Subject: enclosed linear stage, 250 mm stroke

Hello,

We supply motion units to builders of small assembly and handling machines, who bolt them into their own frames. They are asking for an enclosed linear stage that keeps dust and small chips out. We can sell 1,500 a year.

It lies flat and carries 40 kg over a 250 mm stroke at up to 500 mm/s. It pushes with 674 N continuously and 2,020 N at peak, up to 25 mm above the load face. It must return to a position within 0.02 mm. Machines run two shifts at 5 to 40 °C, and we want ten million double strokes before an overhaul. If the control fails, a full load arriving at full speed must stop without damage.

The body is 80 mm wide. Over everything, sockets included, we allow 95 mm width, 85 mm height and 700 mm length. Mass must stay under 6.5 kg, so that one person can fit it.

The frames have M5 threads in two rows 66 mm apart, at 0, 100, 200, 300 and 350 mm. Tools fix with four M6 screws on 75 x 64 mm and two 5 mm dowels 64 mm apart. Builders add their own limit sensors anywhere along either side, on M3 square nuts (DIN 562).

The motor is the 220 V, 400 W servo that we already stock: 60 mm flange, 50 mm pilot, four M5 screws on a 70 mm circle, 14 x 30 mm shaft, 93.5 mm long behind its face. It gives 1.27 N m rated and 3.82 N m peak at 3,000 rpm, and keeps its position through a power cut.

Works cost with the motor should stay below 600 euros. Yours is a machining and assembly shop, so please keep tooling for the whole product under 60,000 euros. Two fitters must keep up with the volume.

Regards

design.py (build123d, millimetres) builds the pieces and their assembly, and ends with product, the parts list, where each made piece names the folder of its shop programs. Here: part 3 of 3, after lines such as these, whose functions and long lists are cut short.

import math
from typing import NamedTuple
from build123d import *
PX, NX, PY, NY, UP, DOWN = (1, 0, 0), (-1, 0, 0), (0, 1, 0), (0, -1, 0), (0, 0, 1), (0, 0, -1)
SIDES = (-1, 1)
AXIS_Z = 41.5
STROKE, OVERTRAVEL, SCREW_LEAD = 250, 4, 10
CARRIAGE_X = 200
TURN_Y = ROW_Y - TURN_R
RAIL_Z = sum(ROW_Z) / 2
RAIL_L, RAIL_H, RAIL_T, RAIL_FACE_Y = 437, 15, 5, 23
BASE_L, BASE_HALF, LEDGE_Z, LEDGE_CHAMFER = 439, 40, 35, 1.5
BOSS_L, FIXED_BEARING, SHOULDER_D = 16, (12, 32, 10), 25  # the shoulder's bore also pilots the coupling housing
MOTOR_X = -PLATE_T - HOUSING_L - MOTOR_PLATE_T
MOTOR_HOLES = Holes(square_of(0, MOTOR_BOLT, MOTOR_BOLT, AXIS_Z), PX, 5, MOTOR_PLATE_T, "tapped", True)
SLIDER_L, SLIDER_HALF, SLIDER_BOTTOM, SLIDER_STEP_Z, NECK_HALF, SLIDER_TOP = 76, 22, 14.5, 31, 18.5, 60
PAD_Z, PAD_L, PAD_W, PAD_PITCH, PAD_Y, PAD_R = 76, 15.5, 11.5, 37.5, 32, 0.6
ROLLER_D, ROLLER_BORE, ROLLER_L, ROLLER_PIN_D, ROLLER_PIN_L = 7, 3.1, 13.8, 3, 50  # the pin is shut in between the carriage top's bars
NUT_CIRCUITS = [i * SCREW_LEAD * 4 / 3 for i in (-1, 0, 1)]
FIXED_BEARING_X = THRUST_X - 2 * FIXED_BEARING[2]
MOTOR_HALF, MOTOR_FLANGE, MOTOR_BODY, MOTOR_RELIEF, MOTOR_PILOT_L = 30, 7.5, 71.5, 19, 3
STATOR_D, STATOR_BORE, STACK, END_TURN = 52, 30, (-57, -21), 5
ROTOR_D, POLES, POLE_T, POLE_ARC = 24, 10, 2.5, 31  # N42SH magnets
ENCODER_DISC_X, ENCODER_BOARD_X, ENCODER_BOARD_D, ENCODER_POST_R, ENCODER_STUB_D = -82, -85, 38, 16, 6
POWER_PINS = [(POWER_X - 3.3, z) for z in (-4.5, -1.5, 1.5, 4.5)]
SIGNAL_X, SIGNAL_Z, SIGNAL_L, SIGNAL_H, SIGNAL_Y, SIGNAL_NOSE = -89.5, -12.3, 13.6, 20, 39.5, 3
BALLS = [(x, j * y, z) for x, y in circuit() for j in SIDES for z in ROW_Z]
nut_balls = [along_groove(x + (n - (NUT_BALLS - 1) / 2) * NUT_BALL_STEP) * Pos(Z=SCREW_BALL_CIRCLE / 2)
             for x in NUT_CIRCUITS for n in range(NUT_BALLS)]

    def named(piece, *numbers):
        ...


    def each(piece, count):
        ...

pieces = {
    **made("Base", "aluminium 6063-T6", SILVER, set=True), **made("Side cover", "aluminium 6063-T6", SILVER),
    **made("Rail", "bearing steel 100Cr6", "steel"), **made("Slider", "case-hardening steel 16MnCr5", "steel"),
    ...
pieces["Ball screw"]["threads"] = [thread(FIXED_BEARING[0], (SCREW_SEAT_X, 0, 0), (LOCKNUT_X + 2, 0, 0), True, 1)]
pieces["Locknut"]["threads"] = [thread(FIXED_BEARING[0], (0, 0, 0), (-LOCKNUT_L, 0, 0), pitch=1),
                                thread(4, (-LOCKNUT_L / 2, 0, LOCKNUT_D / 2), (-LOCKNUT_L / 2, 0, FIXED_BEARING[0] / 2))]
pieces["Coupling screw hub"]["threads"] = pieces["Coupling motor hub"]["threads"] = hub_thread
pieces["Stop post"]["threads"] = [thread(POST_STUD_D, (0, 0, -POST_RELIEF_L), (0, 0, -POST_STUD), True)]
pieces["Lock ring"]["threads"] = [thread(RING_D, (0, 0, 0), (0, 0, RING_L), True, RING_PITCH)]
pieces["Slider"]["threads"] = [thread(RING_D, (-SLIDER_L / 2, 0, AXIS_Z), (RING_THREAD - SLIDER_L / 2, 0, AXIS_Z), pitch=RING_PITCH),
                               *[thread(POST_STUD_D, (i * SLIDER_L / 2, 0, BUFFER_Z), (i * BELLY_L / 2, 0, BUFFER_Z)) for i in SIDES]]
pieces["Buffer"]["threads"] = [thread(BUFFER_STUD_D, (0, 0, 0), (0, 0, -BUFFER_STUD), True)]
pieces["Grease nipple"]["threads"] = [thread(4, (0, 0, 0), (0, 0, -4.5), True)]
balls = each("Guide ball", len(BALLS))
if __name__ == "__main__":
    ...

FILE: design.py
    ball_sets = [(BALLS[n][0], balls[n:n + 4]) for n in range(0, len(BALLS), 4)]  # one ball of each circuit
    near_turn, far_turn = ([names for x, names in ball_sets[::-end] if x * end > SLIDER_L / 2] for end in SIDES)
    straights = [(name, y) for name, (x, y, _) in zip(balls, BALLS) if abs(x) <= SLIDER_L / 2]
    returning = [name for name, y in straights if abs(y) < TURN_Y]
    near_row, far_row = ([name for name, y in straights if j * y > TURN_Y] for j in SIDES)
    rotor_parts = ["Motor rotor-1", "Motor key-1", "Motor front inner-1", "Motor rear inner-1", "Encoder disc-1", *each("Rotor magnet", POLES)]
    stator_parts = ["Motor frame-1", "Motor stator-1", "Motor winding-1", "Motor front outer-1", "Motor rear outer-1", "Motor shield-1",
                    "Encoder board-1", "Encoder cap-1", "Encoder seal-1", "Power socket-1", *each("Encoder cap screw", 4),
                    *each("Encoder contact", 6), *each("Power contact", 4), *each("Socket screw", 4), *each("Socket insert", 4)]
    nut_parts = ["Ball nut-1", *each("Nut ball", len(nut_balls)), *each("Nut return", len(NUT_CIRCUITS)), *each("Nut wiper", 2)]
    coupling_parts = ["Coupling screw hub-1", *each("Coupling discs", 2), "Coupling middle-1", "Coupling motor hub-1"]
    strip_lifters = ["Carriage top-1", "Carriage cover-1", *each("Strip guide", 2), *each("Strip roller", 4), *each("Roller pin", 2),
                     *each("Top screw", 4), *each("Top dowel", 2), *each("Guide screw", 4)]
    low = BASE_L / 2 - STROKE / 2 - OVERTRAVEL - CARRIAGE_X
    high = low + STROKE + 2 * OVERTRAVEL

    def put(what, way=None, travel=0):
        return {"put": what if isinstance(what, list) else [what], **({"from": list(way), "travel": travel} if way else {})}

    def return_group(n, turn_balls, inward):
        return {"group": f"return {n}", "steps": [put(f"Return block-{n}"), *[put(names, inward, 15) for names in turn_balls],
                                                  put(named("Return guide", 2 * n - 1, 2 * n), inward, 15)]}

    def guide_group(n, way):
        return {"group": f"strip guide {n}", "steps": [put(f"Strip guide-{n}"), put(named("Strip magnet", 2 * n - 1, 2 * n), DOWN, 15),
                                                       put(named("Strip roller", 2 * n - 1, 2 * n), UP, 15), put(f"Roller pin-{n}", way, ROLLER_PIN_L)]}

    def lead(d, colour, start, end, way=PY):
        """A lead inside the motor, from a socket's contact to where it arrives along way."""
        ends = [["frame", [MOTOR_X + x, y, AXIS_Z + z], heading] for (x, y, z), heading in ((start, PY), (end, way))]
        return {"d": d, "finish": f"{colour} plastic", "through": ends}

    *phases, earth = [(x, 1 - MOTOR_HALF, z) for x, z in POWER_PINS]
    winding_x, winding_r = STACK[0] - END_TURN + 1.5, STATOR_D / 2 - 2.7

    product = {
        "name": "Enclosed ball screw linear stage, 80 mm, 250 mm stroke",
        "yearly": 1500,
        "pieces": pieces,
        "bodies": {
            "frame": ["Base-1"],
            "carriage": ["Slider-1", *nut_parts, "Nut pin-1", "Lock ring-1", *each("Stop post", 2), *balls, *each("Ball retainer", 4),
                         *each("Return block", 2), *each("Return guide", 4), *each("Return screw", 4),
                         *each("Grease nipple", 2), *each("Grease plug", 2), *each("Strip magnet", 4), *strip_lifters],
            "spindle": ["Ball screw-1", *each("Thrust bearing inner", 2), "Far bearing inner-1", "Bearing clip-1", "Bearing spacer-1", "Locknut-1",
                        "Locknut set screw-1", "Screw key-1", *coupling_parts, *each("Hub screw", 2), *rotor_parts]},
        "joins": [
            *[["Base-1", rail, "stake"] for rail in each("Rail", 2)],
            *[[wire, "Return block-2", "snap"] for wire in each("Ball retainer", 4)],  # hooked round the near block, sprung over the far one
            *[[f"Magnet band-{n}", f"Side cover-{n}", "glue"] for n in (1, 2)],
            ["Nut pin-1", "Slider-1", "press"],
            *[[dowel, piece, "press"] for dowel in each("Far block dowel", 2) for piece in ("Base-1", "Far block-1")],
            ["Far bearing inner-1", "Ball screw-1", "press"],
            ["Coupling screw hub-1", "Ball screw-1", "clamp"], ["Coupling motor hub-1", "Motor rotor-1", "clamp"],
            *[[f"Strip magnet-{n}", f"Strip guide-{(n + 1) // 2}", "press"] for n in (1, 2, 3, 4)],
            *[[wiper, "Ball nut-1", "press"] for wiper in each("Nut wiper", 2)],
            ["Bearing clip-1", "Ball screw-1", "snap"], ["Carriage cover-1", "Carriage top-1", "snap"]],
        "joints": [
            {"name": "travel", "type": "slide", "on": "frame", "moves": "carriage", "at": [CARRIAGE_X, 0, RAIL_Z], "axis": PX, "range": [low, high]},
            {"name": "screw", "type": "hinge", "on": "frame", "moves": "spindle", "at": [FIXED_BEARING_X + FIXED_BEARING[2], 0, AXIS_Z], "axis": PX}],

        # The drive's software limits end the stroke; the absolute encoder keeps the position through a power cut.
        # A buffer gives 3.1 to a stalled motor, and 4.7 (3.9 kN, 310 N m on the guide) to 40 kg coasting in at 500 mm/s, or 7.5 (9.7 kN, 630 N m)
        # with peak thrust still on. Nothing else meets within 13.
        "stops": [{"joint": "travel", "at": low, "between": ["Stop post-1", "Buffer-1"]},
                  {"joint": "travel", "at": high, "between": ["Stop post-2", "Buffer-2"]}],
        "couples": [{"follows": "screw", "drive": "travel", "ratio": -360 / SCREW_LEAD, "between": ["Ball screw-1", "Ball nut-1"], "unit": True}],
        # 1.27 and 3.82 N m through a 10 mm lead at 90% give 718 and 2160 N; 3000 rpm gives 500 mm/s.
        "drives": [{"joint": "travel", "by": ["Motor stator-1", "Motor rotor-1"], "rated": 674, "peak": 2020, "speed": 500, "brake": False}],
        "tools": [{"on": "Carriage top-1", "at": [CARRIAGE_X, 0, PAD_Z], "payload_kg": 40}],
        "bends": [["Sealing strip-1", lifter] for lifter in strip_lifters],
        # Supply: the servo drive stands in a cabinet, on 200 to 240 V AC, and its cables plug into the motor's two sockets.
        # Motor rail: three phases from the drive, 2.8 A rated and 8.4 A peak, by three power contacts and 0.5 mm2 leads
        # to the winding; the fourth contact earths the stator.
        # Encoder rail: 5 V, 0.15 A from the drive, the serial pair, and 3.6 V for the turn counter from the battery in the drive's cable,
        # by the six encoder contacts and one lead bundle to the encoder board. The shield ends on the plug's screws.
        # The body is earthed through the motor's flange and its four screws in bare threads. Fuses and overload trip are in the drive.
        # The stop button acts on the drive's safe torque-off input. This version has no brake, limit sensor or fan.
        "cables": [
            *[lead(1.3, colour, pin, (winding_x, -math.sqrt(winding_r ** 2 - pin[2] ** 2), pin[2]))
              for pin, colour in zip(phases, ("red", "white", "black"))],
            lead(1.3, "green", earth, (STACK[0], 1.4 - STATOR_D / 2, earth[2]), PX),
            lead(2.4, "grey", (SIGNAL_X + 1, 3 - SIGNAL_Y, SIGNAL_Z), (ENCODER_BOARD_X - 3.2, -11, SIGNAL_Z + 2))],
        "order": [
            # The rails are laid in from the channel and the lips rolled over them. Then all four raceways and both rail faces are ground
            # in the base, in one holding on its soles and against its datum edge.
            put("Base-1"), *[{"put": [f"Rail-{n}"], "path": [[0, -2 * j * RAIL_T, 0], [0, 0, LEDGE_Z]]} for n, j in enumerate(SIDES, 1)],
            return_group(1, near_turn, PX), return_group(2, far_turn, NX),
            {"group": "slider", "steps": [
                put("Slider-1"), put(each("Grease plug", 2), DOWN, 10), put("Nut pin-1", UP, 10),
                put("@return 1", NX, 20), put(named("Return screw", 1, 2), NX, 15),
                *[put(returning[n:n + 4], PX, 85) for n in range(0, len(returning), 4)],
                put("@return 2", PX, 20), put(named("Return screw", 3, 4), PX, 15),
                # Lying on one side and then on the other, it has its open rows filled from above and closed by their wires.
                *[put(near_row[n:n + 2], NY, 10) for n in range(0, len(near_row), 2)], put(named("Ball retainer", 1, 2), NY, 20),
                *[put(far_row[n:n + 2], PY, 10) for n in range(0, len(far_row), 2)], put(named("Ball retainer", 3, 4), PY, 20),
                put(["Ball screw-1", *nut_parts], NX, 300), put("Lock ring-1", NX, 230), put("Stop post-1", NX, 15), put("Stop post-2", PX, 15)]},
            put("@slider", NX, 450),
            {"group": "fixed end", "steps": [
                put("Bearing plate-1"),
                *[put([f"Thrust bearing outer-{n}", f"Thrust bearing inner-{n}"], PX, 25) for n in (1, 2)],
                put("Bearing retainer-1", PX, 10), put(each("Retainer screw", 4), PX, 15), put("Buffer-1", PX, 15), put("Mount dowel-1", NX, 15)]},
            # Each end block slides in between the rails and is pressed onto the floor while its screws are tightened.
            put("@fixed end", NX, 100), put(each("Plate screw", 4), NX, 30),
            put("Bearing spacer-1", NX, 55), put("Locknut-1", NX, 30), put("Locknut set screw-1", UP, 30), put("Screw key-1", NY, 10),
            put(["Far bearing outer-1", "Far bearing inner-1"], PX, 20), put("Bearing clip-1", UP, 30),
            {"group": "far end", "steps": [put("Far block-1"), put("Buffer-2", NX, 15)]},
            put("@far end", PX, 55), put(each("Far block screw", 2), UP, 60), put(each("Far block dowel", 2), DOWN, 20),
            *[{"group": f"side {n}", "steps": [put(f"Side cover-{n}"), put(f"Magnet band-{n}", UP, 10)]} for n in (1, 2)],
            put("@side 1", UP, 45), put(named("Side screw", 1, 2), NY, 20), put("@side 2", UP, 45), put(named("Side screw", 3, 4), PY, 20),
            {"group": "top", "steps": [put("Carriage top-1"), put("Grease nipple-1", NY, 10), put("Grease nipple-2", PY, 10)]},
            put(each("Top dowel", 2), UP, 15), put("@top", UP, 20), put(each("Top screw", 4), UP, 25),
            guide_group(1, NY), guide_group(2, NY), put("@strip guide 1", UP, 25), put("@strip guide 2", UP, 25), put(each("Guide screw", 4), UP, 25),
            # The cover draws the loose strip into its hump. The carriage is run through its stroke, and only then is the strip clamped, unstretched.
            put("Sealing strip-1", UP, 25), put("Carriage cover-1", UP, 20), put(each("Strip clamp", 2), UP, 15), put(each("Clamp screw", 4), UP, 20),
            {"group": "motor mount", "steps": [
                put("Motor plate-1"), put("Mount dowel-2", PX, 15), put("Coupling housing-1", PX, 10), put(each("Tie screw", 4), PX, 60)]},
            put("@motor mount", NX, 40), put(each("Housing screw", 4), NX, 75),
            put(coupling_parts, NX, 55), put(stator_parts + rotor_parts, NX, 40),
            *[{"put": [f"Motor screw-{n}"], "path": [[-25, 0, 0], [0, y, z - AXIS_Z]]} for n, (_, y, z) in enumerate(MOTOR_HOLES.at, 1)],
            put(each("Hub screw", 2), UP, 40),
            put("Coupling cover-1", UP, 75), put("Cover screw-1", NY, 15), put("Cover screw-2", PY, 15),
            put("End cap-1", PX, 10), put(each("End cap screw", 4), PX, 30)],
        # The far block is screwed into the bare base once the rails are ground, and its dowel holes are reamed through both.
        "tolerances": {"together": [["Base", "Far block"]]},
        "show": [{"move": {"travel": high - OVERTRAVEL}, "seconds": 1.2}, {"move": {"travel": low + OVERTRAVEL}, "seconds": 1.8},
                 {"move": {"travel": -40}, "seconds": 0.8}, {"move": {"travel": 70}, "seconds": 1}, {"move": {"travel": 0}, "seconds": 1}],
        "carries": [{"on": ["Carriage top-1"], "newtons": 400}],
        "stands": False, "mounted": ["Base-1"],
        "spec": {"size": [625, 82.5, PAD_Z], "grams": 5800,
                 "volts": 220, "watts": 400, "mates": [["Motor plate-1", "PCD 70"], ["Carriage top-1", "M6"]]},
    }
